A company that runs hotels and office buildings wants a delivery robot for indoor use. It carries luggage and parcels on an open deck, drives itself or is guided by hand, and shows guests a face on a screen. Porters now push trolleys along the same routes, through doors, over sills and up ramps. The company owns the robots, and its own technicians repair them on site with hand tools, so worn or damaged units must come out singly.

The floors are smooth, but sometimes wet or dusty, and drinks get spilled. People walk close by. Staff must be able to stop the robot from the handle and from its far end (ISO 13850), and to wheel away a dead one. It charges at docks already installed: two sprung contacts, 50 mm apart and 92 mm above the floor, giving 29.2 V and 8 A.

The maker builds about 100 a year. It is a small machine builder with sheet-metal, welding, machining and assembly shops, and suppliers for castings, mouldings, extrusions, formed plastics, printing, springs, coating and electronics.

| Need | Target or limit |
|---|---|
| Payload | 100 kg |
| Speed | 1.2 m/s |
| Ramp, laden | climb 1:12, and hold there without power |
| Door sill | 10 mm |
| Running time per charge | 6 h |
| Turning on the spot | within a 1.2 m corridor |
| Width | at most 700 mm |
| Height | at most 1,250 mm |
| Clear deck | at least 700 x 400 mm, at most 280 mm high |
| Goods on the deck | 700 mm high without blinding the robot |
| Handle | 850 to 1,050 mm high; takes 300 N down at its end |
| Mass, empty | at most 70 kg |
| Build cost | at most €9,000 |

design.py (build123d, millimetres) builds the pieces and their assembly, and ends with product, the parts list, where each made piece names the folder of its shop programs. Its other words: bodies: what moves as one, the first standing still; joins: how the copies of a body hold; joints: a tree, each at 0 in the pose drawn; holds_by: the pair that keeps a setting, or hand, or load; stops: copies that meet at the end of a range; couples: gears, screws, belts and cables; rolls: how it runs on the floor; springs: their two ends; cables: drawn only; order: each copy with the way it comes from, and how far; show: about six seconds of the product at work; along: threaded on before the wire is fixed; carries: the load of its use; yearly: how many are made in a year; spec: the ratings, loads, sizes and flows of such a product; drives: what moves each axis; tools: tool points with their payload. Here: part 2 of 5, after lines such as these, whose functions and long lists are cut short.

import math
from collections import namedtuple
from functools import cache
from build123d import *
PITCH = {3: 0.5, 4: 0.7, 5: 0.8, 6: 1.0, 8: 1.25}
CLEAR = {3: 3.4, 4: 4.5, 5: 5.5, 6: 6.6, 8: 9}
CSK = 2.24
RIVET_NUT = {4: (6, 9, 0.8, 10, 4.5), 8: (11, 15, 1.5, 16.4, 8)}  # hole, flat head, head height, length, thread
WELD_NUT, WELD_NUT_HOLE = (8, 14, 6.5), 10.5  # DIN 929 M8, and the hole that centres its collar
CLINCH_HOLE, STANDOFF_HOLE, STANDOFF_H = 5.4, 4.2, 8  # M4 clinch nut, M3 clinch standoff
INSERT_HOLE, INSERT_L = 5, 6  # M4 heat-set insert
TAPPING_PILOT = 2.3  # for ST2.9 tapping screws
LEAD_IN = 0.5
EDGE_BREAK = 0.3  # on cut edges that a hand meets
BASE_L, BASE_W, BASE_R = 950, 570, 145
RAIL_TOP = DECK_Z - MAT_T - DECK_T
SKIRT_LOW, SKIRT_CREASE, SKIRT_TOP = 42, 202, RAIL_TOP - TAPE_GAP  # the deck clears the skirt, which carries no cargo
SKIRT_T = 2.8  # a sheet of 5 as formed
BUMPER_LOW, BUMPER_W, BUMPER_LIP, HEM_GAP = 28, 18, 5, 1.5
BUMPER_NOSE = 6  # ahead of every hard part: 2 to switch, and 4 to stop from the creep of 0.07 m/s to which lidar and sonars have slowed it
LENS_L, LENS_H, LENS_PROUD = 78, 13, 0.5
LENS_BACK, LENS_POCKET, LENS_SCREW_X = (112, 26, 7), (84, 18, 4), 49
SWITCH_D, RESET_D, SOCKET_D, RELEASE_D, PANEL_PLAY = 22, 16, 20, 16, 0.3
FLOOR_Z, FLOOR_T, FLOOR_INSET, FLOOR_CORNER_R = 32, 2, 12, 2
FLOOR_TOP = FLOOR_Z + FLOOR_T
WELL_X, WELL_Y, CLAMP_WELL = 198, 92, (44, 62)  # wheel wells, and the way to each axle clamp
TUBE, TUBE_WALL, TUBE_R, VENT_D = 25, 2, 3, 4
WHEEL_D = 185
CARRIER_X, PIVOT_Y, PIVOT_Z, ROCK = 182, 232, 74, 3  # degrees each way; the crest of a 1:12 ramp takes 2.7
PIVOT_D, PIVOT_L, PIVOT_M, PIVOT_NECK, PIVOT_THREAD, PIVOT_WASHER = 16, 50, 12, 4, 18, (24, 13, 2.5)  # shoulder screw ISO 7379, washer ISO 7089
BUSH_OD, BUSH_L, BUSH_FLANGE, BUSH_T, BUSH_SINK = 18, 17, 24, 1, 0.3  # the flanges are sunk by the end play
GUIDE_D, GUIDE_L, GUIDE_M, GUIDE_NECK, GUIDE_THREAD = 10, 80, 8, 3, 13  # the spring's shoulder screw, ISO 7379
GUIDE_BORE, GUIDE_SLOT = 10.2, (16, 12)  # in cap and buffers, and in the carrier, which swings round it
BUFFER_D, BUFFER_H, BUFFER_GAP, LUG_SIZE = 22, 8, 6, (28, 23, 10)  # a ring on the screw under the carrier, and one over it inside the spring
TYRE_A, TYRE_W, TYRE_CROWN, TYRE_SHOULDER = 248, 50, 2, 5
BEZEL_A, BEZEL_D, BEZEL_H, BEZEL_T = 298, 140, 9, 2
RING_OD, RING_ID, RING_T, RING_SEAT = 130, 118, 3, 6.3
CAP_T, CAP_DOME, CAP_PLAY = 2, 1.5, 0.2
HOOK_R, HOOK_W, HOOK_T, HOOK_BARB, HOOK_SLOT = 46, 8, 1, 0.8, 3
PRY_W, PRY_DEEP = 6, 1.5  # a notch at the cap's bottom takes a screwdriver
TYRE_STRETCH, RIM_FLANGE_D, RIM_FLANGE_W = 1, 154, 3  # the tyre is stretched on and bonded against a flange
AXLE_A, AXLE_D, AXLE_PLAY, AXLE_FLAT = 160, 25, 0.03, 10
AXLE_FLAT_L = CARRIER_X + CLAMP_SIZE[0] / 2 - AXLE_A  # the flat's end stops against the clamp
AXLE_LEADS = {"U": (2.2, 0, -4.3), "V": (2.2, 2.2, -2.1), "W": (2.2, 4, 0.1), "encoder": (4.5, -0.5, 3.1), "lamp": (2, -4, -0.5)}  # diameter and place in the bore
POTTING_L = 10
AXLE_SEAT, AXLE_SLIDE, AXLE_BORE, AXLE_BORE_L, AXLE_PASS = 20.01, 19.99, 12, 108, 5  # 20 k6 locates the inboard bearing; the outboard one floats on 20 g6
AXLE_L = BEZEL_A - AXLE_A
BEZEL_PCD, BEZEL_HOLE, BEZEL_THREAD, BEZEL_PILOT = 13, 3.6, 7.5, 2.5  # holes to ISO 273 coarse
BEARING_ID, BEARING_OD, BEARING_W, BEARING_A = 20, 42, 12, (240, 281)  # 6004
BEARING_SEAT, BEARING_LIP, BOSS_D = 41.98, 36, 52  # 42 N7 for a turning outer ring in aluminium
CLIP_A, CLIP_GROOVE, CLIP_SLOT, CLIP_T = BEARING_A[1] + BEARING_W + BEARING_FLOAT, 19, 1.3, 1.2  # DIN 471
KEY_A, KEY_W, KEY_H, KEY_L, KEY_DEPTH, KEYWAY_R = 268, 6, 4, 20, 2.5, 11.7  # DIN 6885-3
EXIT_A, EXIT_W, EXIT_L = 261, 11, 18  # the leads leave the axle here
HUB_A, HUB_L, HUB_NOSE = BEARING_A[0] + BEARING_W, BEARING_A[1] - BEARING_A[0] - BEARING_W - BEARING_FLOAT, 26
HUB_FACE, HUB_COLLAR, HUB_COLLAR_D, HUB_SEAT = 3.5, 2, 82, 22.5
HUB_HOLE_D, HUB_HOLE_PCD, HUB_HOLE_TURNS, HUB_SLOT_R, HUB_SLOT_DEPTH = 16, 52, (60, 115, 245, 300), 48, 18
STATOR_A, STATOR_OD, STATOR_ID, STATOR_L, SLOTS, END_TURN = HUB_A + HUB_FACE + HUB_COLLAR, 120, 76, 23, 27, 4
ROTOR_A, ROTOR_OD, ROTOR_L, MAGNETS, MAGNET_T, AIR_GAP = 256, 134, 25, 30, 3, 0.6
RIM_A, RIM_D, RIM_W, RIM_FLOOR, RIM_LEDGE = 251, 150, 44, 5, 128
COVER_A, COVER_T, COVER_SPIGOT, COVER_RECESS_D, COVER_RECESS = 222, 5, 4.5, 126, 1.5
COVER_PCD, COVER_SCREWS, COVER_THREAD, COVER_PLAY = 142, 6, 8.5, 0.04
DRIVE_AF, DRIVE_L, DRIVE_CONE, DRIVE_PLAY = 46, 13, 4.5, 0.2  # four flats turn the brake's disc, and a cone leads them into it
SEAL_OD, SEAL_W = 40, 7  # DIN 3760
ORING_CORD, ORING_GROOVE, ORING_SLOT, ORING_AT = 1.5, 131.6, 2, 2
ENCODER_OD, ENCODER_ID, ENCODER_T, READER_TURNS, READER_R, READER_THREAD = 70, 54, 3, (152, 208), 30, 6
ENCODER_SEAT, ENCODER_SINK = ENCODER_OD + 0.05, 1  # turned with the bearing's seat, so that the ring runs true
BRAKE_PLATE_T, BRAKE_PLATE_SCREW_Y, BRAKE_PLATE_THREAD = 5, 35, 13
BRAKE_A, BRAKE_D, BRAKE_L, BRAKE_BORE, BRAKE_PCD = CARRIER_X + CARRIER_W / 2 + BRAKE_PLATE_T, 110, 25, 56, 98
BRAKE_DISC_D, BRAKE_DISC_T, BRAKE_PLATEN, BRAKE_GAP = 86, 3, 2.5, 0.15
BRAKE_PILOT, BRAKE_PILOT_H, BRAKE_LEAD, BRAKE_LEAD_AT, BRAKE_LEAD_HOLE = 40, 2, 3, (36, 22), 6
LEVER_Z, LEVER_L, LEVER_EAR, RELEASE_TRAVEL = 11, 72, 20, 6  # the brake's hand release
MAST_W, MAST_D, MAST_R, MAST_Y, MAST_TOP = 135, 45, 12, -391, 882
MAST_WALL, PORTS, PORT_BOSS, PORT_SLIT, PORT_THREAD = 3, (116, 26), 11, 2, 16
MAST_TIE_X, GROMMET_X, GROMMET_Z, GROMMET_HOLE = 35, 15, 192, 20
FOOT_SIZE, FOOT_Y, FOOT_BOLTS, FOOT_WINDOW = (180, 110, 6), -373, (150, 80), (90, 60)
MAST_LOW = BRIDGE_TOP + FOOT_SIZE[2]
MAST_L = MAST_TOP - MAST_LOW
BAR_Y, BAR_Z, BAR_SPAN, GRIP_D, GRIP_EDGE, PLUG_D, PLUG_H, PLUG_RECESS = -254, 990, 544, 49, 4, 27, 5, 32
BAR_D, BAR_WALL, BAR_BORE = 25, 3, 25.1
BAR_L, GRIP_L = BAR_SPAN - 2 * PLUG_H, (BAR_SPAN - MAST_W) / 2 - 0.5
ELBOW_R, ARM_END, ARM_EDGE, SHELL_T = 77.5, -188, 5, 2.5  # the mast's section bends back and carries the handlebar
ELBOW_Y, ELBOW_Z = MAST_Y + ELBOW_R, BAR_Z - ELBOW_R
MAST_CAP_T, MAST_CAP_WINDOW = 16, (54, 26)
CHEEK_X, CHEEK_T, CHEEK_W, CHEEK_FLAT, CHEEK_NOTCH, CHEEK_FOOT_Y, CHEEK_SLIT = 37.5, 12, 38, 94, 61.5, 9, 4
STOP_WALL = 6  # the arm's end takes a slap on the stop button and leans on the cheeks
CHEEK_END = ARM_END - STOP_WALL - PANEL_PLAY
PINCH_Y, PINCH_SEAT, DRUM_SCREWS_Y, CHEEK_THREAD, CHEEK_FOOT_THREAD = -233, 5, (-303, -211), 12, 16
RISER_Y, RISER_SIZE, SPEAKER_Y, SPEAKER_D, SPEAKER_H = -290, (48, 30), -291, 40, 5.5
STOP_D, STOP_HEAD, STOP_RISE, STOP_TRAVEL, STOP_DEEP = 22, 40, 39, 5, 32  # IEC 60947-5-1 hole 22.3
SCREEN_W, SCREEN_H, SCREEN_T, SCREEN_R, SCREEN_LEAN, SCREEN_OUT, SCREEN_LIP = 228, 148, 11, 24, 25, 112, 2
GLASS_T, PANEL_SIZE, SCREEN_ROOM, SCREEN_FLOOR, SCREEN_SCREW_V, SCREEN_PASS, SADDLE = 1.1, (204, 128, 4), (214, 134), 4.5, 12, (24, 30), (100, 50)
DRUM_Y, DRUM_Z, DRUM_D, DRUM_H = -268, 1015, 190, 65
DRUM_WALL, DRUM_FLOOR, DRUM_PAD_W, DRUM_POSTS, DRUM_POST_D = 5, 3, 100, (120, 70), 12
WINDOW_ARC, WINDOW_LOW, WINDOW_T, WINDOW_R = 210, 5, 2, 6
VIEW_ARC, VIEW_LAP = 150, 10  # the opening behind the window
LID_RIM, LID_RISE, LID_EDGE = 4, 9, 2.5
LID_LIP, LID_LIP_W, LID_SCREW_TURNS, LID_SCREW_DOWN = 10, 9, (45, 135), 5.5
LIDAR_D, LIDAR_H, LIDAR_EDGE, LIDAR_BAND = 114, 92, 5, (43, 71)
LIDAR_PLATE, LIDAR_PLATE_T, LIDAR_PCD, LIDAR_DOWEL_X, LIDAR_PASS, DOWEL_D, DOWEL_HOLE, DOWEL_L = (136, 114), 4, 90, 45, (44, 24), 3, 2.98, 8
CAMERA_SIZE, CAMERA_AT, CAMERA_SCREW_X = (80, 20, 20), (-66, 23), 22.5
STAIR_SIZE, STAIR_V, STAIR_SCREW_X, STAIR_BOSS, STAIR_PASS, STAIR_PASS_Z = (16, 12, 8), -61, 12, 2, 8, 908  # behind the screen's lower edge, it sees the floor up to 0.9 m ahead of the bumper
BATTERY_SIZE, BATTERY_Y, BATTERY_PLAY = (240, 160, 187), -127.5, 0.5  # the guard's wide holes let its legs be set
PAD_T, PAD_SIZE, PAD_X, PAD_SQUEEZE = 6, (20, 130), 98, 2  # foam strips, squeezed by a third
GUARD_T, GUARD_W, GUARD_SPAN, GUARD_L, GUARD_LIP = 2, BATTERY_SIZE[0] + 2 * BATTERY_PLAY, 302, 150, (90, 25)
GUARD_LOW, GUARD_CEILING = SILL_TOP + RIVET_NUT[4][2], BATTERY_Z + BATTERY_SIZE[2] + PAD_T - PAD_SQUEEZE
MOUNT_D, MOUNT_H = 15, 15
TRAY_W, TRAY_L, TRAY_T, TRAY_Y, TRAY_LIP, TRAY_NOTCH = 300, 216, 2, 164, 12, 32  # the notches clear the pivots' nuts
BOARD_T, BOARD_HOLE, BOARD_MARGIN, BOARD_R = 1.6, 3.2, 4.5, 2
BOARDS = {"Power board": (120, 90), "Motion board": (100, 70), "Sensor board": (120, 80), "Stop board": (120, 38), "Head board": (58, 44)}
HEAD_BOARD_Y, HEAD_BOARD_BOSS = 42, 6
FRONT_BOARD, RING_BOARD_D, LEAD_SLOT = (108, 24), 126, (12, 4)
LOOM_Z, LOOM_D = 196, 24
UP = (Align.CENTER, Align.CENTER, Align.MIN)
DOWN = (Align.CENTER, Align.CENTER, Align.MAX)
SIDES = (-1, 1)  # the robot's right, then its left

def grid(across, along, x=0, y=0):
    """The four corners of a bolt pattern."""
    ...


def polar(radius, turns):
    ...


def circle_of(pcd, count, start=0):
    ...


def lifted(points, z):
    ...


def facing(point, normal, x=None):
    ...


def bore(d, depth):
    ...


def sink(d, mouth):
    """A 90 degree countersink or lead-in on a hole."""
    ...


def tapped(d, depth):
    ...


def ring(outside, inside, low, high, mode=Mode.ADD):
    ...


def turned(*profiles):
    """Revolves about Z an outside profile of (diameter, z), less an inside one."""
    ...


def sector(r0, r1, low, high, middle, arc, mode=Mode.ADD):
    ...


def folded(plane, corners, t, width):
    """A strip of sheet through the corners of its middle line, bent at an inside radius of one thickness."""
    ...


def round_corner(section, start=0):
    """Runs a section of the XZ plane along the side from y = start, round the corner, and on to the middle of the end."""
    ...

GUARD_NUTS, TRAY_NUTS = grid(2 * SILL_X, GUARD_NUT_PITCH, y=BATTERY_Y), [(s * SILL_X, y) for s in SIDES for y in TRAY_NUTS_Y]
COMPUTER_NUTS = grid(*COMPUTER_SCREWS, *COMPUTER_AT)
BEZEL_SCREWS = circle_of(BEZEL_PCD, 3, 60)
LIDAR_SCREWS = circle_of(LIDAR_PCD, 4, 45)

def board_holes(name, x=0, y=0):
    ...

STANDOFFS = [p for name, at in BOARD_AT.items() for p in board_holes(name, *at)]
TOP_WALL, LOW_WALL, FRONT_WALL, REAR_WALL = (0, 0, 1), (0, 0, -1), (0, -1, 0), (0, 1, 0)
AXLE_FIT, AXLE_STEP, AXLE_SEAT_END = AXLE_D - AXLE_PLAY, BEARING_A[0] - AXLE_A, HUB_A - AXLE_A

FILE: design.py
AXLE_OUTSIDE = [(AXLE_FIT - 2, 0), (AXLE_FIT, 2), (AXLE_FIT, AXLE_STEP - 2), (AXLE_FIT - 1.5, AXLE_STEP),  # the seal's lip rides up this cone
                (AXLE_SEAT, AXLE_STEP), (AXLE_SEAT, AXLE_SEAT_END), (AXLE_SLIDE, AXLE_SEAT_END), (AXLE_SLIDE, AXLE_L - LEAD_IN), (AXLE_SLIDE - 2 * LEAD_IN, AXLE_L)]
AXLE_INSIDE = [(AXLE_BORE + 2, 0), (AXLE_BORE, 1), (AXLE_BORE, AXLE_BORE_L), (AXLE_PASS, AXLE_BORE_L + 1.3), (AXLE_PASS, AXLE_L - LEAD_IN), (AXLE_PASS + 2 * LEAD_IN, AXLE_L)]


def make_axle():
    with BuildPart() as axle:
        turned(AXLE_OUTSIDE, AXLE_INSIDE)
        ring(AXLE_D, CLIP_GROOVE, CLIP_A - AXLE_A, CLIP_A - AXLE_A + CLIP_SLOT, Mode.SUBTRACT)
        with Locations((-AXLE_FLAT, 0, 0)):  # the flat passes the motor's torque to the clamp
            Box(AXLE_D, AXLE_D, AXLE_FLAT_L, align=(Align.MAX, Align.CENTER, Align.MIN), mode=Mode.SUBTRACT)
        with BuildSketch(Plane.YZ.offset(KEY_DEPTH - BEARING_ID / 2)):
            with Locations((0, KEY_A - AXLE_A)):
                SlotOverall(KEY_L, KEY_W, rotation=90)
        extrude(amount=-KEY_W, mode=Mode.SUBTRACT)
        with BuildSketch(Plane.YZ):
            with Locations((0, EXIT_A - AXLE_A)):
                SlotOverall(EXIT_L, EXIT_W, rotation=90)
        extrude(amount=AXLE_D, mode=Mode.SUBTRACT)
        with Locations(*lifted(BEZEL_SCREWS, AXLE_L)):
            tapped(3, BEZEL_THREAD)
    return axle.part


HUB_END = HUB_FACE + HUB_COLLAR + HUB_SEAT
HUB_FIT, HUB_BORE = STATOR_ID - 0.05, AXLE_SLIDE + 0.05  # bond lines for retaining compound; the key carries the torque
HUB_OUTSIDE = [(HUB_NOSE, 0), (HUB_NOSE + 6, 1), (HUB_NOSE + 6, HUB_FACE), (HUB_COLLAR_D, HUB_FACE), (HUB_COLLAR_D, HUB_FACE + HUB_COLLAR), (HUB_FIT, HUB_FACE + HUB_COLLAR),
               (HUB_FIT, HUB_END - 1), (HUB_FIT - 2, HUB_END), (HUB_NOSE + 6, HUB_END), (HUB_NOSE, HUB_L)]
HUB_INSIDE = [(HUB_BORE + 2 * LEAD_IN, 0), (HUB_BORE, LEAD_IN), (HUB_BORE, HUB_L - LEAD_IN), (HUB_BORE + 2 * LEAD_IN, HUB_L)]


def hub_slot():
    with BuildSketch() as slot:
        SlotCenterPoint((HUB_SLOT_R / 2, 0), (HUB_SLOT_R - EXIT_W / 2, 0), EXIT_W)
    return slot.sketch


def make_stator_hub():
    with BuildPart() as hub:
        turned(HUB_OUTSIDE, HUB_INSIDE)
        Box(KEYWAY_R, KEY_W, HUB_L, align=(Align.MAX, Align.CENTER, Align.MIN), mode=Mode.SUBTRACT)
        extrude(hub_slot(), HUB_SLOT_DEPTH, mode=Mode.SUBTRACT)  # the leads' way to the windings
        with Locations(*polar(HUB_HOLE_PCD / 2, HUB_HOLE_TURNS)):
            Hole(HUB_HOLE_D / 2)
        with Locations(*[facing((x, y, HUB_FACE), (0, 0, -1)) for x, y in polar(READER_R, READER_TURNS)]):
            tapped(3, READER_THREAD)
    return hub.part


RIM_BOSS = BEARING_A[1] - RIM_A
RIM_OUTSIDE = [(RIM_FLANGE_D - 2 * LEAD_IN, 0), (RIM_FLANGE_D, LEAD_IN), (RIM_FLANGE_D, RIM_FLANGE_W), (RIM_D, RIM_FLANGE_W), (RIM_D, RIM_W - 1), (RIM_D - 2, RIM_W)]
RIM_INSIDE = [(ROTOR_OD + 1, 0), (ROTOR_OD, 1), (ROTOR_OD, RIM_BOSS), (BEARING_SEAT + 2 * LEAD_IN, RIM_BOSS), (BEARING_SEAT, RIM_BOSS + LEAD_IN),
              (BEARING_SEAT, RIM_BOSS + BEARING_W), (BEARING_LIP, RIM_BOSS + BEARING_W), (BEARING_LIP, RIM_W)]


def make_wheel_rim():
    with BuildPart() as rim:
        turned(RIM_OUTSIDE, RIM_INSIDE)
        ring(RIM_LEDGE, BOSS_D, RIM_BOSS, RIM_W - RIM_FLOOR, Mode.SUBTRACT)  # room for the end turns
        with Locations(*[facing((x, y, 0), (0, 0, -1)) for x, y in circle_of(COVER_PCD, COVER_SCREWS)]):
            tapped(4, COVER_THREAD)
    return rim.part


COVER_FACE, COVER_FIT, COVER_D = RIM_A - COVER_A, ROTOR_OD - COVER_PLAY, RIM_D - 1
COVER_L, COVER_WEB, COVER_SEAT = COVER_FACE + COVER_SPIGOT, COVER_FACE - COVER_RECESS, BEARING_A[0] - COVER_A
COVER_OUTSIDE = [(BOSS_D - 2 * DRIVE_CONE, 0), (BOSS_D, DRIVE_CONE), (BOSS_D, COVER_FACE - COVER_T - 3), (ENCODER_OD + 16, COVER_FACE - COVER_T),
                 (COVER_D - 2 * EDGE_BREAK, COVER_FACE - COVER_T), (COVER_D, COVER_FACE - COVER_T + EDGE_BREAK), (COVER_D, COVER_FACE - EDGE_BREAK), (COVER_D - 2 * EDGE_BREAK, COVER_FACE),
                 (COVER_FIT, COVER_FACE), (COVER_FIT, COVER_L - LEAD_IN), (COVER_FIT - 2 * LEAD_IN, COVER_L)]
COVER_INSIDE = [(SEAL_OD + 2 * LEAD_IN, 0), (SEAL_OD, LEAD_IN), (SEAL_OD, SEAL_W), (BEARING_LIP, SEAL_W), (BEARING_LIP, COVER_SEAT), (BEARING_SEAT, COVER_SEAT),
                (BEARING_SEAT, COVER_WEB - ENCODER_SINK - LEAD_IN), (BEARING_SEAT + 2 * LEAD_IN, COVER_WEB - ENCODER_SINK), (ENCODER_SEAT, COVER_WEB - ENCODER_SINK),
                (ENCODER_SEAT, COVER_WEB), (COVER_RECESS_D, COVER_WEB), (COVER_RECESS_D, COVER_L)]


def make_wheel_cover():
    with BuildPart() as cover:
        turned(COVER_OUTSIDE, COVER_INSIDE)
        ring(RIM_D, ORING_GROOVE, COVER_FACE + ORING_AT - ORING_SLOT / 2, COVER_FACE + ORING_AT + ORING_SLOT / 2, Mode.SUBTRACT)
        with PolarLocations(DRIVE_AF / 2, 4):
            Box(BOSS_D, BOSS_D, DRIVE_L, align=(Align.MIN, Align.CENTER, Align.MIN), mode=Mode.SUBTRACT)
        with Locations(*circle_of(COVER_PCD, COVER_SCREWS)):
            Hole(CLEAR[4] / 2)
    return cover.part


def make_tyre():
    shoulder, seat, rebate, step = WHEEL_D / 2 - TYRE_CROWN, (RIM_D - TYRE_STRETCH) / 2, RIM_FLANGE_D / 2, RIM_A + RIM_FLANGE_W - TYRE_A - TYRE_W / 2
    with BuildPart() as tyre:
        with BuildSketch(Plane.XZ) as half:
            with BuildLine():
                Polyline((shoulder, TYRE_W / 2), (seat, TYRE_W / 2), (seat, step), (rebate, step), (rebate, -TYRE_W / 2), (shoulder, -TYRE_W / 2))
                ThreePointArc((shoulder, -TYRE_W / 2), (WHEEL_D / 2, 0), (shoulder, TYRE_W / 2))
            make_face()
            fillet(half.vertices().group_by(Axis.X)[-1], TYRE_SHOULDER)
            fillet(half.vertices().group_by(Axis.X)[0], 1.5)
        revolve(axis=Axis.Z)
    return tyre.part


def light_openings(screw_hole, barb=0):
    """What passes through both the bezel's floor and the light board: screws, the cap's hooks and the lead."""
    with BuildSketch() as openings:
        with Locations(*BEZEL_SCREWS):
            Circle(screw_hole / 2)
        with PolarLocations(HOOK_R + (barb - HOOK_SLOT) / 2, 3, 60):
            RectangleRounded(HOOK_SLOT + barb, HOOK_W + 2.4, 1)
        SlotCenterPoint((LEAD_SLOT[0] / 2, 0), (0, 0), LEAD_SLOT[1])
    return openings.sketch


def make_wheel_bezel():
    seat, room = RING_OD / 2 + CAP_PLAY, RING_BOARD_D / 2 + 0.5
    with BuildPart() as bezel:
        with BuildSketch(Plane.XZ):
            with BuildLine():
                Polyline((seat + 1, BEZEL_H), (seat, BEZEL_H), (seat, RING_SEAT), (room, RING_SEAT), (room, BEZEL_T), (0, BEZEL_T), (0, 0), (BEZEL_D / 2, 0))
                TangentArc((BEZEL_D / 2, 0), (seat + 1, BEZEL_H), tangent=(0, 1))
            make_face()
        revolve(axis=Axis.Z)
        ring(BEARING_ID + 8, BEARING_ID + CAP_PLAY, -BEZEL_PILOT, 0)  # pilot on the axle's end
        extrude(light_openings(BEZEL_HOLE), BEZEL_T, mode=Mode.SUBTRACT)
    return bezel.part


def make_light_ring():
    with BuildPart() as light:
        ring(RING_OD, RING_ID, 0, RING_T)
    return light.part


def make_wheel_cap():
    """z = 0 at the bezel's back, behind which its three hooks catch on ramps, so that it can be pulled off; its skirt stands on the light board."""
    edge, face, board = RING_ID / 2 - CAP_PLAY, RING_SEAT + RING_T, BEZEL_T + BOARD_T
    with BuildPart() as cap:
        with BuildSketch(Plane.XZ):
            with BuildLine():
                Polyline((edge, face), (edge, RING_SEAT), (edge - 3, board), (edge - 4.5, board), (edge - 4.5, face - CAP_T), (0, face + CAP_DOME - CAP_T), (0, face + CAP_DOME))
                TangentArc((0, face + CAP_DOME), (edge, face), tangent=(1, 0))
            make_face()
        revolve(axis=Axis.Z)
        for turn in (60, 180, 300):
            with BuildSketch(Plane.XZ.rotated((0, 0, turn))):
                Polygon((HOOK_R - HOOK_T, face - 1), (HOOK_R - HOOK_T, -2), (HOOK_R - 0.2, -2), (HOOK_R + HOOK_BARB, -0.6), (HOOK_R, 0), (HOOK_R, face - 1), align=None)
            extrude(amount=HOOK_W / 2, both=True)
        with Locations((-edge, 0, 0)):  # the blade goes in at the notch and under the face
            Box(2 * PRY_DEEP, PRY_W, 2 * face, align=UP, mode=Mode.SUBTRACT)
            Box(3 * PRY_DEEP, PRY_W, face - CAP_T, align=UP, mode=Mode.SUBTRACT)
    return cap.part


# ---- Battery guard, tray and front lens
def make_battery_guard():
    leg, top = GUARD_W / 2 + GUARD_T / 2, GUARD_CEILING - GUARD_LOW + GUARD_T / 2
    lip, tip = BATTERY_SIZE[1] / 2 + BATTERY_PLAY + GUARD_T / 2, top + GUARD_T / 2 - GUARD_LIP[1]
    with BuildPart() as guard:
        folded(Plane.XZ, [(-GUARD_SPAN / 2, GUARD_T / 2), (-leg, GUARD_T / 2), (-leg, top), (leg, top), (leg, GUARD_T / 2), (GUARD_SPAN / 2, GUARD_T / 2)], GUARD_T, GUARD_L)
        folded(Plane.YZ, [(-lip, tip), (-lip, top), (lip, top), (lip, tip)], GUARD_T, GUARD_LIP[0])
        with Locations(*[(x, y - BATTERY_Y) for x, y in GUARD_NUTS]):
            Hole(CLEAR[5] / 2)
    return guard.part


def make_battery_pad():
    with BuildPart() as pad:
        with BuildSketch():
            RectangleRounded(*PAD_SIZE, 8)
        extrude(amount=PAD_T)
    return pad.part


def tray_holes():
    with BuildSketch() as holes:
        for points, d in ((TRAY_NUTS, CLEAR[5]), (COMPUTER_NUTS, CLINCH_HOLE), (STANDOFFS, STANDOFF_HOLE)):
            with Locations(*[(x, y - TRAY_Y) for x, y in points]):
                Circle(d / 2)
        with Locations(*[(s * TRAY_W / 2, PIVOT_Y - TRAY_Y) for s in SIDES]):
            RectangleRounded(TRAY_NOTCH, TRAY_NOTCH, 4)
    return holes.sketch


def make_electronics_tray():
    edge, tip = TRAY_L / 2 - TRAY_T / 2, TRAY_T - TRAY_LIP
    with BuildPart() as tray:
        folded(Plane.YZ, [(-edge, tip), (-edge, TRAY_T / 2), (edge, TRAY_T / 2), (edge, tip)], TRAY_T, TRAY_W)
        extrude(tray_holes(), TRAY_T, mode=Mode.SUBTRACT)
    return tray.part


def make_front_lens():
    """z = 0 on the skirt's inner face."""
    with BuildPart() as lens:
        with BuildSketch():
            RectangleRounded(*LENS_BACK[:2], 4)
        extrude(amount=-LENS_BACK[2])
        with BuildSketch():
            SlotOverall(LENS_L, LENS_H)
        extrude(amount=SKIRT_T + LENS_PROUD)
        with BuildSketch(Plane.XY.offset(-LENS_BACK[2])):
            RectangleRounded(*LENS_POCKET[:2], 4)
        extrude(amount=LENS_POCKET[2], mode=Mode.SUBTRACT)
        with Locations(*[(s * LENS_SCREW_X, 0) for s in SIDES]):
            Hole(3 / 2)
    return lens.part


# ---- Mast
def make_mast_foot():
    with BuildPart() as foot:
        with BuildSketch():
            RectangleRounded(*FOOT_SIZE[:2], 12)
            RectangleRounded(*FOOT_WINDOW, 10, mode=Mode.SUBTRACT)
            for points, d in ((grid(*FOOT_BOLTS), CLEAR[8]), (grid(*PORTS, y=MAST_Y - FOOT_Y), CLEAR[6])):
                with Locations(*points):
                    Circle(d / 2, mode=Mode.SUBTRACT)
        extrude(amount=FOOT_SIZE[2])
    return foot.part


def mast_section():
    """A hollow extrusion with an open screw port in each corner."""
    with BuildSketch() as room:
        Rectangle(MAST_W - 2 * MAST_WALL, MAST_D - 2 * MAST_WALL)
        with Locations(*grid(PORTS[0] + PORT_BOSS, PORTS[1] + PORT_BOSS)):
            RectangleRounded(2 * PORT_BOSS, 2 * PORT_BOSS, PORT_BOSS / 2, mode=Mode.SUBTRACT)
        fillet([v for v in room.vertices() if abs(v.X) > PORTS[0] / 2 + 1 or abs(v.Y) > PORTS[1] / 2 + 1], 2)
        for x, y in grid(*PORTS):
            with Locations(Location((x, y), math.degrees(math.atan2(-y / PORTS[1], -x / PORTS[0])))):
                Circle((6 - PITCH[6]) / 2)
                Rectangle(PORT_BOSS, PORT_SLIT, align=(Align.MIN, Align.CENTER))
    with BuildSketch() as section:
        RectangleRounded(MAST_W, MAST_D, MAST_R)
        add(room.sketch, mode=Mode.SUBTRACT)
    return section.sketch


MAST_HOLES = [(s * x, z - MAST_LOW, d) for x, z, d in ((MAST_TIE_X, RAIL_TOP - TUBE / 2, RIVET_NUT[8][0]), (GROMMET_X, GROMMET_Z, GROMMET_HOLE)) for s in SIDES]


def make_mast():
    with BuildPart() as mast:
        extrude(mast_section(), MAST_L)
        with Locations(*[facing((x, y, z), (0, 0, way)) for x, y in grid(*PORTS) for z, way in ((0, -1), (MAST_L, 1))]):
            bore(6, PORT_THREAD)
        for x, z, d in MAST_HOLES:  # in the rear wall under the deck
            with Locations(facing((x, MAST_D / 2, z), REAR_WALL)):
                bore(d, 2 * MAST_WALL)
    return mast.part


CHEEK_FEET = grid(2 * CHEEK_X, 2 * CHEEK_FOOT_Y)


def mast_cap_outline():
    inset = SHELL_T + PANEL_PLAY
    with BuildSketch() as outline:
        RectangleRounded(MAST_W - 2 * inset, MAST_D - 2 * inset, MAST_R - inset)
        RectangleRounded(*MAST_CAP_WINDOW, 6, mode=Mode.SUBTRACT)
    return outline.sketch


def make_mast_cap():
    with BuildPart() as cap:
        extrude(mast_cap_outline(), MAST_CAP_T)
        with Locations(*grid(*PORTS), *CHEEK_FEET):
            Hole(CLEAR[6] / 2)
        with Locations(*[facing((x, y, 0), (0, 0, -1)) for x, y in CHEEK_FEET]):
            sink(CLEAR[6], 6 * CSK)
    return cap.part


# ---- Head: the origin of cheek, shell and cover is the centre of the elbow
SCREEN_NORMAL = Vector(0, -math.cos(math.radians(SCREEN_LEAN)), math.sin(math.radians(SCREEN_LEAN)))

SCREEN_PLANE = Plane((0, 0, 0), x_dir=(1, 0, 0), z_dir=SCREEN_NORMAL)
SCREEN_SCREWS = grid(2 * CHEEK_X, 2 * SCREEN_SCREW_V)
SCREEN_BOSSES = [facing((x, y, CHEEK_FLAT - SCREEN_OUT), (0, 0, -1)) for x, y in SCREEN_SCREWS]
STAIR_BOSSES = [facing((s * STAIR_SCREW_X, STAIR_V, -SCREEN_T - STAIR_BOSS), (0, 0, -1)) for s in SIDES]
CHEEK_HOLES = [SCREEN_PLANE.location * Pos(0, s * SCREEN_SCREW_V, CHEEK_FLAT) for s in SIDES]
ARM_SCREWS = [(s * CHEEK_X, y - ELBOW_Y) for s in SIDES for y in DRUM_SCREWS_Y]
ARM_LOW, ARM_TOP = ELBOW_R - MAST_D / 2, ELBOW_R + MAST_D / 2
CHEEK_IN, CHEEK_OUT, CHEEK_FOOT = ELBOW_R - CHEEK_W / 2, ELBOW_R + CHEEK_W / 2, MAST_TOP + MAST_CAP_T - ELBOW_Z


def inside_bend(radius, low, end):
    """Seen from the side: all that lies inside the elbow at this radius."""
    with BuildSketch() as area:
        Polygon((-radius, low), (end, low), (end, radius), (-radius, radius), align=None)
        fillet(area.vertices().group_by(Axis.X)[0].sort_by(Axis.Y)[-1], radius)
    return area.sketch


def cheek_outline():
    end = CHEEK_END - ELBOW_Y
    with BuildSketch() as outline:
        add(inside_bend(CHEEK_OUT, CHEEK_FOOT, end))
        add(inside_bend(CHEEK_IN, CHEEK_FOOT - 1, end + 1), mode=Mode.SUBTRACT)
        with PolarLocations(CHEEK_FLAT, 1, 180 - SCREEN_LEAN):  # the screen's seat
            Rectangle(CHEEK_W, 2 * CHEEK_W, align=(Align.MIN, Align.CENTER), mode=Mode.SUBTRACT)
        with PolarLocations(CHEEK_NOTCH, 1, 180 - SCREEN_LEAN):  # the heads of its screws, which go in from behind
            RectangleRounded(20, 2 * SCREEN_SCREW_V + 21, 6.5, align=(Align.MAX, Align.CENTER), mode=Mode.SUBTRACT)
        with Locations((PINCH_Y - ELBOW_Y, CHEEK_IN + PINCH_SEAT)):  # the pinch screw's head
            RectangleRounded(23, 23, 6.5, align=(Align.CENTER, Align.MAX), mode=Mode.SUBTRACT)
    return outline.sketch


def cheek_threads():
    """Place, thread and depth of the blind holes in the cheek's edges."""
    feet = [(facing((0, s * CHEEK_FOOT_Y - ELBOW_R, CHEEK_FOOT), (0, 0, -1)), 6, CHEEK_FOOT_THREAD) for s in SIDES]
    arm = [(facing((0, y - ELBOW_Y, z), (0, 0, way)), 4, CHEEK_THREAD) for y in DRUM_SCREWS_Y for z, way in ((CHEEK_IN, -1), (CHEEK_OUT, 1))]
    return feet + arm


def make_head_cheek():
    with BuildPart() as cheek:
        extrude(Plane.YZ * cheek_outline(), CHEEK_T / 2, both=True)
        with BuildSketch(Plane.YZ):  # slit clamp for the handlebar
            with Locations((BAR_Y - ELBOW_Y, ELBOW_R)):
                Circle(BAR_BORE / 2)
                Rectangle(ELBOW_R, CHEEK_SLIT, align=(Align.MIN, Align.CENTER))
        extrude(amount=CHEEK_T, both=True, mode=Mode.SUBTRACT)
        with Locations(facing((0, PINCH_Y - ELBOW_Y, CHEEK_IN), (0, 0, -1))):
            bore(CLEAR[5], CHEEK_W / 2)
            bore(5, CHEEK_W)
        with Locations(*CHEEK_HOLES):
            bore(CLEAR[4], CHEEK_W)
        for place, d, depth in cheek_threads():
            with Locations(place):
                tapped(d, depth)
    return cheek.part


@cache
def elbow(inset):
    """The mast's section, drawn in by inset, run up, round the bend and back to the arm's end."""
    with BuildPart() as form:
        with BuildSketch(mode=Mode.PRIVATE) as section:
            with Locations((0, -ELBOW_R)):
                RectangleRounded(MAST_W - 2 * inset, MAST_D - 2 * inset, MAST_R - inset)
        extrude(section.sketch, MAST_TOP - ELBOW_Z - inset)
        revolve(section.sketch, Axis((0, 0, 0), (-1, 0, 0)), 90)
        extrude(section.sketch.moved(Rot(-90, 0, 0)), ARM_END - ELBOW_Y - inset)
        fillet(form.edges().group_by(Axis.Y)[-1], ARM_EDGE - inset)
    return form.part


def make_head_shell():
    with BuildPart() as shell:
        add(elbow(0))
        add(elbow(SHELL_T), mode=Mode.SUBTRACT)
        with BuildSketch(Plane.XZ.offset(ELBOW_Y - ARM_END + SHELL_T)):
            with Locations((0, ELBOW_R)):
                RectangleRounded(MAST_W - SHELL_T, MAST_D - SHELL_T, MAST_R)
        extrude(amount=STOP_WALL - SHELL_T)
        extrude(Plane.YZ * inside_bend(ARM_LOW + SHELL_T + PANEL_PLAY, -ELBOW_R, 2 * ELBOW_R), MAST_W / 2 - MAST_R, both=True, mode=Mode.SUBTRACT)  # open underneath
        with Locations((0, BAR_Y - ELBOW_Y, ELBOW_R)):
            Cylinder(BAR_D / 2 + 0.5, 2 * MAST_W, rotation=(0, 90, 0), mode=Mode.SUBTRACT)
        with Locations(*lifted(ARM_SCREWS, ARM_TOP)):  # pads that lie on the cheeks
            Cylinder(CHEEK_T / 2, ARM_TOP - CHEEK_OUT, align=DOWN)
            bore(CLEAR[4], CHEEK_T)
        with BuildSketch(Plane.XY.offset(ARM_TOP)):
            with Locations((0, RISER_Y - ELBOW_Y)):
                RectangleRounded(*RISER_SIZE, 6)
        extrude(amount=-2 * SHELL_T, mode=Mode.SUBTRACT)
        with BuildSketch(SCREEN_PLANE.offset(SCREEN_OUT)):
            RectangleRounded(*SCREEN_PASS, 6)
            with Locations(*SCREEN_SCREWS):
                Circle(CHEEK_T / 2 + 0.5)
        extrude(amount=ELBOW_R - SCREEN_OUT, mode=Mode.SUBTRACT)
        with Locations(facing((0, ARM_END - ELBOW_Y, ELBOW_R), REAR_WALL)):
            bore(STOP_D + PANEL_PLAY, STOP_WALL)
        with Locations(facing((0, -ARM_TOP, STAIR_PASS_Z - ELBOW_Z), FRONT_WALL)):
            bore(STAIR_PASS, 2 * SHELL_T)
    return shell.part


def make_head_cover():
    with BuildPart() as cover:
        add(elbow(0))
        extrude(Plane.YZ * inside_bend(ARM_LOW + SHELL_T, MAST_TOP - ELBOW_Z + PANEL_PLAY, 2 * ELBOW_R), MAST_W / 2 - MAST_R - PANEL_PLAY, both=True, mode=Mode.INTERSECT)
        with Locations(*lifted(ARM_SCREWS, CHEEK_IN)):
            Cylinder(CHEEK_T / 2, SHELL_T, align=DOWN)
            bore(CLEAR[4], CHEEK_T)
        with Locations((0, SPEAKER_Y - ELBOW_Y, ARM_LOW + SHELL_T)):  # the speaker's seat and grille
            Cylinder(SPEAKER_D / 2 + 1.8, 2, align=UP)
            Cylinder(SPEAKER_D / 2 + PANEL_PLAY, 2, align=UP, mode=Mode.SUBTRACT)
            bore(SPEAKER_D - 5, 1)  # room for the cone's stroke
            with Locations((0, 0), *circle_of(10, 6), *circle_of(20, 12), *circle_of(30, 18)):
                bore(3.4, 2 * SHELL_T)
    return cover.part


def make_handlebar():
    with BuildPart() as bar:
        ring(BAR_D, BAR_D - 2 * BAR_WALL, -BAR_L / 2, BAR_L / 2)
    return bar.part


def make_grip():
    with BuildPart() as grip:
        Cylinder(GRIP_D / 2, GRIP_L, align=UP)
        fillet(grip.edges().group_by(Axis.Z)[-1], GRIP_EDGE)
        fillet(grip.edges().group_by(Axis.Z)[0], 1.5)
        with Locations((0, 0, GRIP_L)):
            bore(PLUG_RECESS, PLUG_H)
            bore(BAR_BORE, GRIP_L)
    return grip.part


def make_screen_housing():
    """z = 0 on the glass, toward the viewer."""
    rebate = SCREEN_LIP - 0.5
    with BuildPart() as housing:
        with BuildSketch():
            RectangleRounded(SCREEN_W, SCREEN_H, SCREEN_R)
        extrude(amount=-SCREEN_T)
        fillet(housing.edges().group_by(Axis.Z)[0], 4)
        with BuildSketch(Plane.XY.offset(-SCREEN_T)):  # saddle on the elbow
            RectangleRounded(*SADDLE, 6)
        extrude(amount=-5)
        with Locations((0, 0, -SCREEN_OUT)):
            Cylinder(ARM_TOP + PANEL_PLAY, SCREEN_W, rotation=(0, 90, 0), mode=Mode.SUBTRACT)
        with Locations(*SCREEN_BOSSES):
            Cylinder(CHEEK_T / 2, SCREEN_OUT - CHEEK_FLAT, align=DOWN)
            bore(INSERT_HOLE, INSERT_L + 3)
        with Locations(*STAIR_BOSSES):
            Cylinder(3.5, STAIR_BOSS, align=DOWN)
            bore(TAPPING_PILOT, STAIR_BOSS + SCREEN_FLOOR)
        for size, radius, depth in (((SCREEN_W - 2 * rebate, SCREEN_H - 2 * rebate), SCREEN_R - rebate, GLASS_T), (SCREEN_ROOM, 8, SCREEN_T - SCREEN_FLOOR), (SCREEN_PASS, 6, 2 * SCREEN_T)):
            with BuildSketch():
                RectangleRounded(*size, radius)
            extrude(amount=-depth, mode=Mode.SUBTRACT)
    return housing.part


DRUM_PAD = DRUM_Z - BAR_Z - MAST_D / 2
DRUM_SCREWS = [(s * CHEEK_X, y - DRUM_Y) for s in SIDES for y in DRUM_SCREWS_Y]
LID_SCREWS = [facing((x, y, -LID_SCREW_DOWN), (x, y, 0)) for x, y in polar(DRUM_D / 2, LID_SCREW_TURNS)]
CAMERA_SCREWS = [facing((s * CAMERA_SCREW_X, CAMERA_AT[0], CAMERA_AT[1] - 4), (0, 0, -1)) for s in SIDES]


def make_sensor_drum():
    r = DRUM_D / 2
    with BuildPart() as drum:
        Cylinder(r, DRUM_H, align=UP)
        fillet(drum.edges().group_by(Axis.Z)[0], LID_EDGE)
        with Locations((0, 0, DRUM_H)):
            bore(DRUM_D - 2 * DRUM_WALL, DRUM_H - DRUM_FLOOR)
        sector(r - WINDOW_T, r + 1, WINDOW_LOW - PANEL_PLAY, DRUM_H + 1, -90, WINDOW_ARC + 1, Mode.SUBTRACT)
        sector(r - DRUM_WALL - 1, r + 1, WINDOW_LOW + VIEW_LAP, DRUM_H - VIEW_LAP, -90, VIEW_ARC, Mode.SUBTRACT)
        with BuildSketch():  # pad on the arm
            with Locations((0, sum(DRUM_SCREWS_Y) / 2 - DRUM_Y)):
                RectangleRounded(DRUM_PAD_W, DRUM_SCREWS_Y[1] - DRUM_SCREWS_Y[0] + 20, 10)
        extrude(amount=-DRUM_PAD)
        with Locations(*lifted(grid(*DRUM_POSTS), DRUM_H - LIDAR_PLATE_T)):  # posts under the lidar
            Cone(DRUM_POST_D / 2 + 3, DRUM_POST_D / 2, DRUM_H - LIDAR_PLATE_T - DRUM_FLOOR, align=DOWN)
            bore(INSERT_HOLE, INSERT_L + 2)
        with Locations(*lifted(board_holes("Head board", y=HEAD_BOARD_Y), DRUM_FLOOR + HEAD_BOARD_BOSS)):
            Cylinder(3.5, HEAD_BOARD_BOSS, align=DOWN)
            bore(TAPPING_PILOT, HEAD_BOARD_BOSS + DRUM_FLOOR)
        with Locations((0, *CAMERA_AT)):  # the camera's plinth
            Box(2 * CAMERA_SCREW_X + 12, 12, CAMERA_AT[1] - DRUM_FLOOR, align=DOWN)
        with Locations(*CAMERA_SCREWS):
            bore(CLEAR[3], 5)
            Cylinder(3.5, CAMERA_AT[1], align=UP, mode=Mode.SUBTRACT)
        with BuildSketch(Plane.XY.offset(DRUM_FLOOR)):
            with Locations((0, RISER_Y - DRUM_Y)):
                RectangleRounded(*RISER_SIZE, 6)
            with Locations(*DRUM_SCREWS):
                Circle(CLEAR[4] / 2)
        extrude(amount=-DRUM_FLOOR - DRUM_PAD, mode=Mode.SUBTRACT)
        with Locations(*[Pos(0, 0, DRUM_H) * place for place in LID_SCREWS]):
            bore(CLEAR[3], 2 * DRUM_WALL)
    return drum.part


WINDOW_H = DRUM_H - WINDOW_LOW - PANEL_PLAY


def make_drum_window():
    with BuildPart() as window:
        sector(DRUM_D / 2 - WINDOW_T, DRUM_D / 2, 0, WINDOW_H, -90, WINDOW_ARC)
        fillet(window.edges().sort_by(SortBy.LENGTH)[:4], WINDOW_R)
    return window.part


def make_drum_lid():
    r, lip, hole = DRUM_D / 2, DRUM_D / 2 - DRUM_WALL - CAP_PLAY, LIDAR_D / 2 + 1
    with BuildPart() as lid:
        with BuildSketch(Plane.XZ) as half:
            with BuildLine():
                Polyline((hole, LID_RISE), (hole, LID_RISE - SHELL_T), (lip - LID_LIP_W, LID_RIM - 2), (lip - LID_LIP_W, -LID_LIP), (lip - 1, -LID_LIP),
                         (lip, 1 - LID_LIP), (lip, 0), (r, 0), (r, LID_RIM), (lip, LID_RIM))
                TangentArc((lip, LID_RIM), (hole, LID_RISE), tangent=(-1, 0))
            make_face()
            fillet(half.vertices().group_by(Axis.X)[-1].sort_by(Axis.Y)[-1], LID_EDGE)
        revolve(axis=Axis.Z)
        with Locations(*LID_SCREWS):
            bore(TAPPING_PILOT, DRUM_WALL + LID_LIP_W + 1)
    return lid.part


def lidar_plate_outline():
    with BuildSketch() as outline:
        RectangleRounded(*LIDAR_PLATE, 30)
        with Locations((0, RISER_Y - DRUM_Y)):
            SlotOverall(*LIDAR_PASS, mode=Mode.SUBTRACT)
    return outline.sketch


def make_lidar_plate():
    with BuildPart() as plate:
        extrude(lidar_plate_outline(), -LIDAR_PLATE_T)
        with Locations(*LIDAR_SCREWS, *grid(*DRUM_POSTS)):
            Hole(CLEAR[4] / 2)
        with Locations(*[(s * LIDAR_DOWEL_X, 0) for s in SIDES]):
            Hole(DOWEL_HOLE / 2)
    return plate.part


# ---- Bare circuit boards
def plain_board(size, holes):
    with BuildPart() as board:
        with BuildSketch():
            RectangleRounded(*size, BOARD_R)
            with Locations(*holes):
                Circle(BOARD_HOLE / 2, mode=Mode.SUBTRACT)
        extrude(amount=BOARD_T)
    return board.part


def make_power_board():
    return plain_board(BOARDS["Power board"], board_holes("Power board"))


def make_motion_board():
    return plain_board(BOARDS["Motion board"], board_holes("Motion board"))


def make_sensor_board():
    return plain_board(BOARDS["Sensor board"], board_holes("Sensor board"))


def make_stop_board():
    return plain_board(BOARDS["Stop board"], board_holes("Stop board"))


def make_head_board():
    return plain_board(BOARDS["Head board"], board_holes("Head board"))


def make_front_light_board():
    return plain_board(FRONT_BOARD, [(s * LENS_SCREW_X, 0) for s in SIDES])


def make_ring_light_board():
    with BuildPart() as board:
        Cylinder(RING_BOARD_D / 2, BOARD_T, align=UP)
        extrude(light_openings(BOARD_HOLE, HOOK_BARB + 0.4), BOARD_T, mode=Mode.SUBTRACT)
    return board.part


# ---- Standard parts
def hexagon(af, low, high, mode=Mode.ADD):
    with BuildSketch(Plane.XY.offset(low)) as flats:
        RegularPolygon(af / 2, 6, major_radius=False)
    extrude(flats.sketch, high - low, mode=mode)


def slab(size, radius, low, high, at=(0, 0), mode=Mode.ADD):
    with BuildSketch(Plane.XY.offset(low)) as outline:
        with Locations(at):
            RectangleRounded(*size, radius)
    extrude(outline.sketch, high - low, mode=mode)


def shank(d, length):
    tip = min(0.12 * d, 0.6)
    return [(d - 2 * tip, -length), (d, tip - length)]


@cache
def make_screw(name):
    """A screw by its standard name, such as ISO4762 M8x16."""
    kind, size = name.split()
    d, length = map(float, size.lstrip("M").split("x"))
    key = {3: 2, 4: 2.5, 5: 3, 6: 4, 8: 5}.get(d)
    with BuildPart() as screw:
        if kind == "ISO4762":
            head = 1.5 * d + 1
            turned([*shank(d, length), (d, 0), (head, 0), (head, 0.9 * d), (head - 0.2 * d, d)])
            hexagon({3: 2.5, 4: 3, 5: 4, 6: 5, 8: 6}[d], 0.45 * d, d, Mode.SUBTRACT)
        elif kind == "ISO7380":
            head = (1.75 if d > 5 else 1.9) * d
            turned([*shank(d, length), (d, 0), (head, 0), (head, 0.55 * d)])
            fillet(screw.edges().group_by(Axis.Z)[-1], 0.48 * d)
            hexagon(key, 0.2 * d, d, Mode.SUBTRACT)
        elif kind == "ISO10642":
            turned([*shank(d, length), (d, (1 - CSK) * d / 2), (CSK * d, 0)])
            hexagon(key, -0.44 * d, 0, Mode.SUBTRACT)
        else:
            turned([(0.2 * d, -length), (d, 0.8 * d - length), (d, 0), (1.9 * d, 0), (1.9 * d, 0.83 * d)])
            fillet(screw.edges().group_by(Axis.Z)[-1], 0.35 * d)
            for size in ((d, 0.7), (0.7, d)):
                slab(size, 0.1, 0.4 * d, d, mode=Mode.SUBTRACT)
    return screw.part


@cache
def make_nut(d, af, height):
    with BuildPart() as nut:
        hexagon(af, 0, height)
        Hole(d / 2)
    return nut.part


def make_lock_nut(d, af, height, top):
    with BuildPart() as nut:
        hexagon(af, 0, height)
        turned([(0.94 * af, height), (0.8 * af, top)])
        Hole(d / 2)
    return nut.part


def make_weld_nut():
    with BuildPart() as nut:
        add(make_nut(*WELD_NUT))
        ring(WELD_NUT_HOLE - 0.1, WELD_NUT[0], -0.9, 0)
    return nut.part


@cache
def make_rivet_nut(d, other_head=None):
    hole, *flat_head, length, thread = RIVET_NUT[d]
    head, rim = other_head or flat_head
    with BuildPart() as nut:
        turned([(hole - 0.8, -length), (hole, 0.4 - length), (hole, 0), (head, 0), (head, rim)], [(d, -length), (d, thread - length), (d + 0.8, thread - length), (d + 0.8, rim)])
    return nut.part


def make_clinch_nut():
    with BuildPart() as nut:
        turned([(CLINCH_HOLE, -0.9), (CLINCH_HOLE, 0), (7.9, 0), (7.9, 2)])
        Hole(4 / 2)
    return nut.part


def make_sleeve(outside, inside, low, high):
    """Standoff, insert, washer, bearing ring, potting or encoder ring."""
    with BuildPart() as sleeve:
        ring(outside, inside, low, high)
    return sleeve.part


def make_dowel():
    with BuildPart() as dowel:
        Cylinder(DOWEL_D / 2, DOWEL_L, align=UP)
        chamfer(dowel.edges().filter_by(GeomType.CIRCLE), 0.3)
    return dowel.part


def make_pivot_bush():
    with BuildPart() as bush:
        turned([(BUSH_OD - 0.4, BUSH_T - BUSH_L), (BUSH_OD, BUSH_T - BUSH_L + 0.6), (BUSH_OD, 0), (BUSH_FLANGE, 0), (BUSH_FLANGE, BUSH_T)])
        Hole(PIVOT_D / 2 + 0.02)
    return bush.part


def make_pivot_screw():
    """z = 0 on the shoulder's end."""
    fit = PIVOT_D - 0.02
    with BuildPart() as screw:
        turned([*shank(PIVOT_M, PIVOT_THREAD), (PIVOT_M, -PIVOT_NECK), (9.6, -PIVOT_NECK), (9.6, 0), (fit - 1, 0), (fit, 0.5), (fit, PIVOT_L), (24, PIVOT_L), (24, PIVOT_L + 9), (22, PIVOT_L + 10)])
        hexagon(8, PIVOT_L + 3.4, PIVOT_L + 10, Mode.SUBTRACT)
    return screw.part


def make_spring_screw():
    """z = 0 on the shoulder's end."""
    fit = GUIDE_D - 0.02
    with BuildPart() as screw:
        turned([*shank(GUIDE_M, GUIDE_THREAD), (GUIDE_M, -GUIDE_NECK), (6, -GUIDE_NECK), (6, 0), (fit, 0), (fit, GUIDE_L), (16, GUIDE_L), (16, GUIDE_L + 6), (14, GUIDE_L + 7)])
        hexagon(5, GUIDE_L + 2.8, GUIDE_L + 7, Mode.SUBTRACT)
    return screw.part


def make_rubber_buffer():
    with BuildPart() as buffer:
        ring(BUFFER_D, GUIDE_BORE, 0, BUFFER_H)
    return buffer.part


def make_key():
    with BuildPart() as key:
        with BuildSketch(Plane.YZ.offset(KEY_DEPTH - BEARING_ID / 2)):
            SlotOverall(KEY_L, KEY_W, rotation=90)
        extrude(amount=-KEY_H)
    return key.part


def make_circlip():
    inner = CLIP_GROOVE / 2
    with BuildPart() as clip:
        with BuildSketch():
            with Locations((0, 0.5)):
                Circle(inner + 2.1)
            with Locations((0, -inner)):
                Rectangle(11.6, 8)
            Circle(inner + 4, mode=Mode.INTERSECT)
            Circle(inner, mode=Mode.SUBTRACT)
            Rectangle(3.6, 2 * inner, align=(Align.CENTER, Align.MAX), mode=Mode.SUBTRACT)
            with Locations(*[(s * 3.8, -inner - 1.4) for s in SIDES]):
                Circle(1, mode=Mode.SUBTRACT)
        extrude(amount=CLIP_T)
    return clip.part


def make_shaft_seal():
    with BuildPart() as seal:
        ring(SEAL_OD, AXLE_D + 1.5, 0, SEAL_W)
        ring(SEAL_OD - 4, AXLE_D + 5, 2, SEAL_W, Mode.SUBTRACT)
        ring(AXLE_D + 2, AXLE_FIT - 0.4, SEAL_W - 2.5, SEAL_W - 1.5)  # the lip, drawn into the axle that it presses on
    return seal.part


def make_lead_potting():
    """Seals the axle's mouth, and keeps the leads off its edge."""
    with BuildPart() as potting:
        Cylinder(AXLE_BORE / 2, POTTING_L, align=UP)
        for d, x, y in AXLE_LEADS.values():
            with Locations((x, y)):
                Hole(d / 2)
    return potting.part


def make_o_ring():
    with BuildPart() as o_ring:
        Torus((ORING_GROOVE + ORING_CORD) / 2, ORING_CORD / 2)
    return o_ring.part


def make_grommet():
    """Snaps in from outside, since no hand reaches into the mast."""
    body, nose = GROMMET_HOLE - 0.2, -MAST_WALL - 5
    with BuildPart() as grommet:
        turned([(body - 1, nose), (body + 1.2, -MAST_WALL - 0.5), (body + 1.2, -MAST_WALL), (body, -MAST_WALL), (body, 0), (body + 4, 0), (body + 3, 1.5)], [(body - 2.6, nose), (body - 2.6, 0.5), (body - 1, 1.5)])
        with Locations((0, 0, -0.5)):
            with PolarLocations(body / 2, 8):  # slits between its fingers
                Box(5, 1.5, -nose, align=DOWN, mode=Mode.SUBTRACT)
    return grommet.part


def make_rubber_mount():
    with BuildPart() as mount:
        turned([*shank(4, 10), (4, 0), (MOUNT_D, 0), (MOUNT_D, 1.5), (MOUNT_D - 1, 2), (MOUNT_D - 1, MOUNT_H - 2), (MOUNT_D, MOUNT_H - 1.5), (MOUNT_D, MOUNT_H)])
        with Locations((0, 0, MOUNT_H)):
            bore(4, 5.5)
    return mount.part


def make_loom_clip():
    with BuildPart() as clip:
        slab((19, 19), 2, 0, 2.5)
        with Locations((0, 0, LOOM_D / 2 + 3)):
            Cylinder(LOOM_D / 2 + 1.3, 4.8, rotation=(90, 0, 0))
            Cylinder(LOOM_D / 2, 4.8, rotation=(90, 0, 0), mode=Mode.SUBTRACT)
    return clip.part


def make_bar_plug():
    stem = BAR_D - 2 * BAR_WALL
    with BuildPart() as plug:
        turned([(stem - 3, -14), *[p for z in (-12, -8, -4) for p in ((stem + 0.7, z), (stem + 0.7, z + 0.6), (stem - 2, z + 0.6))], (stem, -1), (stem, 0), (PLUG_D, 0), (PLUG_D, PLUG_H)], [(stem - 5, -14), (stem - 5, 2)])
        fillet(plug.edges().group_by(Axis.Z)[-1], 1.5)
    return plug.part


# ---- Motor kit, encoder and brake
YOKE_R, SHOE_R = STATOR_ID / 2 + 6, STATOR_OD / 2 - 2.5
TOOTH_W, COIL_W = 5.5, 9.8
HALL_STEP = 240 / (MAGNETS / 2)  # the Hall sensors stand 240 electrical degrees apart
HALL_R = STATOR_OD / 2 - 1  # against the stack's end, facing the magnets where these overhang it


def make_stator():
    with BuildPart() as stator:
        with BuildSketch():
            Circle(STATOR_OD / 2)
            Circle(SHOE_R, mode=Mode.SUBTRACT)
            with PolarLocations(SHOE_R, SLOTS, 180 / SLOTS):
                Rectangle(8, 2.5, mode=Mode.SUBTRACT)
            with PolarLocations((YOKE_R + SHOE_R) / 2, SLOTS):
                Rectangle(SHOE_R - YOKE_R + 2, TOOTH_W)
            Circle(YOKE_R)
            Circle(STATOR_ID / 2, mode=Mode.SUBTRACT)
        extrude(amount=STATOR_L)
    return stator.part


def make_stator_winding():
    with BuildPart() as coil:
        with BuildSketch(Plane.YZ.offset(YOKE_R + 0.5)):
            with Locations((0, STATOR_L / 2)):
                RectangleRounded(COIL_W, STATOR_L + 2 * END_TURN - 1, 3)
                Rectangle(TOOTH_W, STATOR_L, mode=Mode.SUBTRACT)
        extrude(amount=SHOE_R - YOKE_R - 1.5)
    with BuildPart() as winding:
        with PolarLocations(0, SLOTS):
            add(coil.part)
        ring(2 * YOKE_R + 10, 2 * YOKE_R + 4, -END_TURN, 1.5 - END_TURN)  # the links between the coils
    return winding.part


def make_hall_board():
    with BuildPart() as board:
        sector(HUB_COLLAR_D / 2 + 1, STATOR_OD / 2, -END_TURN - BOARD_T, -END_TURN, 0, 60)
        with PolarLocations(HALL_R, 3, -HALL_STEP, 3 * HALL_STEP):
            Box(1.2, 4, END_TURN, align=DOWN)
    return board.part


def make_rotor():
    face = STATOR_OD / 2 + AIR_GAP
    with BuildPart() as rotor:
        with BuildSketch():
            Circle(ROTOR_OD / 2 - 0.025)  # bond line
            Circle(face, mode=Mode.SUBTRACT)
            with PolarLocations(face, MAGNETS):  # gaps between the magnets
                Rectangle(2 * MAGNET_T, 1.2, mode=Mode.SUBTRACT)
        extrude(amount=ROTOR_L)
    return rotor.part


def make_encoder_reader():
    with BuildPart() as reader:
        sector(READER_R - 8, READER_R + 8, -1.2, 0, 180, 76)
        with Locations((-(ENCODER_OD + ENCODER_ID) / 4, 0, -1.2)):
            Box(7, 10, 2, align=DOWN)
        with Locations(*polar(READER_R, READER_TURNS)):
            Hole(BOARD_HOLE / 2)
    return reader.part


BRAKE_DISC_Z = BRAKE_L - BRAKE_PLATEN - BRAKE_DISC_T
LEVER_PINS, LEVER_T = [facing((0, s * BRAKE_D / 2, LEVER_Z), (0, s, 0)) for s in SIDES], 3
ADJUSTER_L, ADJUSTER_SEAT, SHEATH_D, WIRE_D = 16, 10, 5, 1.5


def make_brake_body():
    with BuildPart() as brake:
        ring(BRAKE_D, BRAKE_BORE, 0, BRAKE_L)
        ring(BRAKE_D + 1, BRAKE_BORE - 1, BRAKE_DISC_Z - BRAKE_GAP, BRAKE_DISC_Z + BRAKE_DISC_T + BRAKE_GAP, Mode.SUBTRACT)
        ring(BRAKE_D + 1, BRAKE_D - 2, BRAKE_DISC_Z - BRAKE_PLATEN - 0.5, BRAKE_DISC_Z - BRAKE_PLATEN, Mode.SUBTRACT)  # armature
        ring(BRAKE_BORE + 1, AXLE_D + 2, 0, BRAKE_PLATEN)
        ring(BRAKE_PILOT, AXLE_D + 2, -BRAKE_PILOT_H, 0)
        with Locations(*LEVER_PINS):
            bore(5.1, 6)
        with Locations(*circle_of(BRAKE_PCD, 3)):
            Cylinder(4.5, BRAKE_L, align=UP)
            Hole(CLEAR[5] / 2)
    return brake.part


def make_brake_lever():
    """A yoke whose pins lift the armature off the disc."""
    with BuildPart() as lever:
        sector(BRAKE_D / 2 + 2, BRAKE_D / 2 + 2 + LEVER_T, LEVER_Z - 5, LEVER_Z + 5, 0, 192)
        with Locations(*LEVER_PINS):
            Cylinder(2.5, 5.5, align=DOWN)
            Cylinder(4, 3, align=UP)
        slab((LEVER_L - BRAKE_D / 2 + 3, 12), 1, LEVER_Z - LEVER_T / 2, LEVER_Z + LEVER_T / 2, ((LEVER_L + BRAKE_D / 2 + 9) / 2, 0))
        with Locations((LEVER_L, 0)):
            Hole(WIRE_D / 2 + 0.25)
    return lever.part


def make_brake_disc():
    with BuildPart() as disc:
        with BuildSketch(Plane.XY.offset(BRAKE_DISC_Z)):
            Circle(BRAKE_DISC_D / 2)
            RectangleRounded(DRIVE_AF + DRIVE_PLAY, DRIVE_AF + DRIVE_PLAY, 10, mode=Mode.SUBTRACT)
        extrude(amount=BRAKE_DISC_T)
    return disc.part


def make_cable_adjuster():
    """A hollow screw with its lock nut, in which the release cable's sheath ends."""
    with BuildPart() as adjuster:
        turned([*shank(6, BRAKE_PLATE_T + 1), (6, 8), (8, 8), (8, ADJUSTER_L)])
        hexagon(10, 0, 3)
        with Locations((0, 0, ADJUSTER_L)):
            CounterBoreHole(WIRE_D, SHEATH_D / 2 + 0.1, ADJUSTER_L - ADJUSTER_SEAT)
    return adjuster.part


# ---- Castor: the plate's top is z = 0 and the wheel trails toward -x
def castor_crown(c):
    return -c.plate[2] - c.race_h


def castor_axle(c):
    return Location((-c.trail, 0, c.d / 2 - c.h), (90, 0, 0))


def make_castor_plate(c):
    t, floor = c.plate[2], c.sheet - castor_crown(c)
    with BuildPart() as plate:
        slab(c.plate[:2], 2.5 * t, -t, 0)
        with Locations(*grid(*c.bolts)):
            Hole(c.hole / 2)
        with Locations((0, 0, -t)):  # upper ball race
            Cone(0.46 * c.race, 0.36 * c.race, 0.45 * c.race_h, align=DOWN)
        with Locations((0, 0, -floor / 2 - 0.2)):  # king pin, riveted under the fork
            Cylinder(c.axle / 2 + 1, floor + 0.4 - t)
        with Locations((0, 0, -floor - 0.2)):
            Cone(0.6 * c.axle, 0.8 * c.axle + 1, 0.3 * c.axle, align=DOWN)
            Cylinder(c.axle / 2 + 1, t, align=UP)
        Cylinder(0.8 * c.axle, t, mode=Mode.SUBTRACT)
    return plate.part


def make_castor_fork(c):
    crown, axle_z = castor_crown(c), c.d / 2 - c.h
    with BuildPart() as fork:
        with BuildSketch(Plane.YZ):  # bent sheet: a crown and two legs
            with Locations((0, crown - c.h)):
                RectangleRounded(c.hub + 2 * c.sheet, 2 * c.h, 2.5 * c.sheet)
                RectangleRounded(c.hub, 2 * (c.h - c.sheet), 1.5 * c.sheet, mode=Mode.SUBTRACT)
        extrude(amount=c.d, both=True)
        with BuildSketch(Plane.XZ):
            with Locations((-c.trail, axle_z)):
                Circle(1.3 * c.axle)
            with Locations((0, crown - c.race_h / 2)):
                Rectangle(c.race, c.race_h)
            make_hull()
        extrude(amount=c.d, both=True, mode=Mode.INTERSECT)
        with Locations((0, 0, crown)):  # lower ball race
            Cone(c.race / 2, 0.46 * c.race, c.race_h / 2, align=UP)
            Cylinder(c.axle / 2 + 1.1, 3 * c.race_h, mode=Mode.SUBTRACT)
        with Locations(castor_axle(c)):
            Cylinder(c.axle / 2, c.hub + 2 * c.sheet + 1.6 * c.axle)
        for side in SIDES:  # bolt head and nut
            with BuildSketch(Plane((-c.trail, side * (c.hub / 2 + c.sheet), axle_z), (1, 0, 0), (0, side, 0))):
                RegularPolygon(0.8 * c.axle, 6, major_radius=False)
            extrude(amount=0.65 * c.axle)
    return fork.part


def make_castor_wheel(c):
    with BuildPart() as wheel:
        with Locations(castor_axle(c)):
            Cylinder(c.d / 2, c.w)
        fillet(wheel.edges().filter_by(GeomType.CIRCLE), 0.16 * c.w)
        with Locations(*[castor_axle(c) * Pos(0, 0, s * c.w / 2) for s in SIDES]):
            Cylinder(0.38 * c.d, 0.06 * c.w, mode=Mode.SUBTRACT)
            Cylinder(0.33 * c.d, 0.6 * c.w, mode=Mode.SUBTRACT)
        with Locations(castor_axle(c)):
            Cylinder(0.9 * c.axle + 2, c.hub - 0.4)
            Cylinder(c.axle / 2 + 0.1, 2 * c.hub, mode=Mode.SUBTRACT)
    return wheel.part

# ---- Bought units of the body
def make_bumper():
    """A safety edge on half of the floor plate's rim, from arch to arch; the skirt's hem hangs clear above it, outside its lip."""
    top, nose, foot, steel, lip = SKIRT_LOW - HEM_GAP, BASE_W / 2 + BUMPER_NOSE, BASE_W / 2 - BUMPER_W, BASE_W / 2 - FLOOR_INSET, BASE_W / 2 - SKIRT_T - HEM_GAP
    groove = (BUMPER_LOW + top) / 2
    with BuildPart() as bumper:
        with BuildSketch(Plane.XZ, mode=Mode.PRIVATE) as section:
            Polygon((foot, BUMPER_LOW), (nose, BUMPER_LOW), (nose, groove - 1), (nose - 1, groove), (nose, groove + 1), (nose, top), (lip, top), (lip - 1, SKIRT_LOW + BUMPER_LIP),
                    (lip - 4, SKIRT_LOW + BUMPER_LIP), (foot, FLOOR_TOP + 4), (foot, FLOOR_TOP), (steel, FLOOR_TOP), (steel, FLOOR_Z), (foot, FLOOR_Z), align=None)
            fillet([v for v in section.vertices().group_by(Axis.X)[-1] if abs(v.Y - groove) > 2], 4)
        round_corner(section.sketch.face(), WELL_Y)
        mirror(about=Plane.YZ)
    return bumper.part
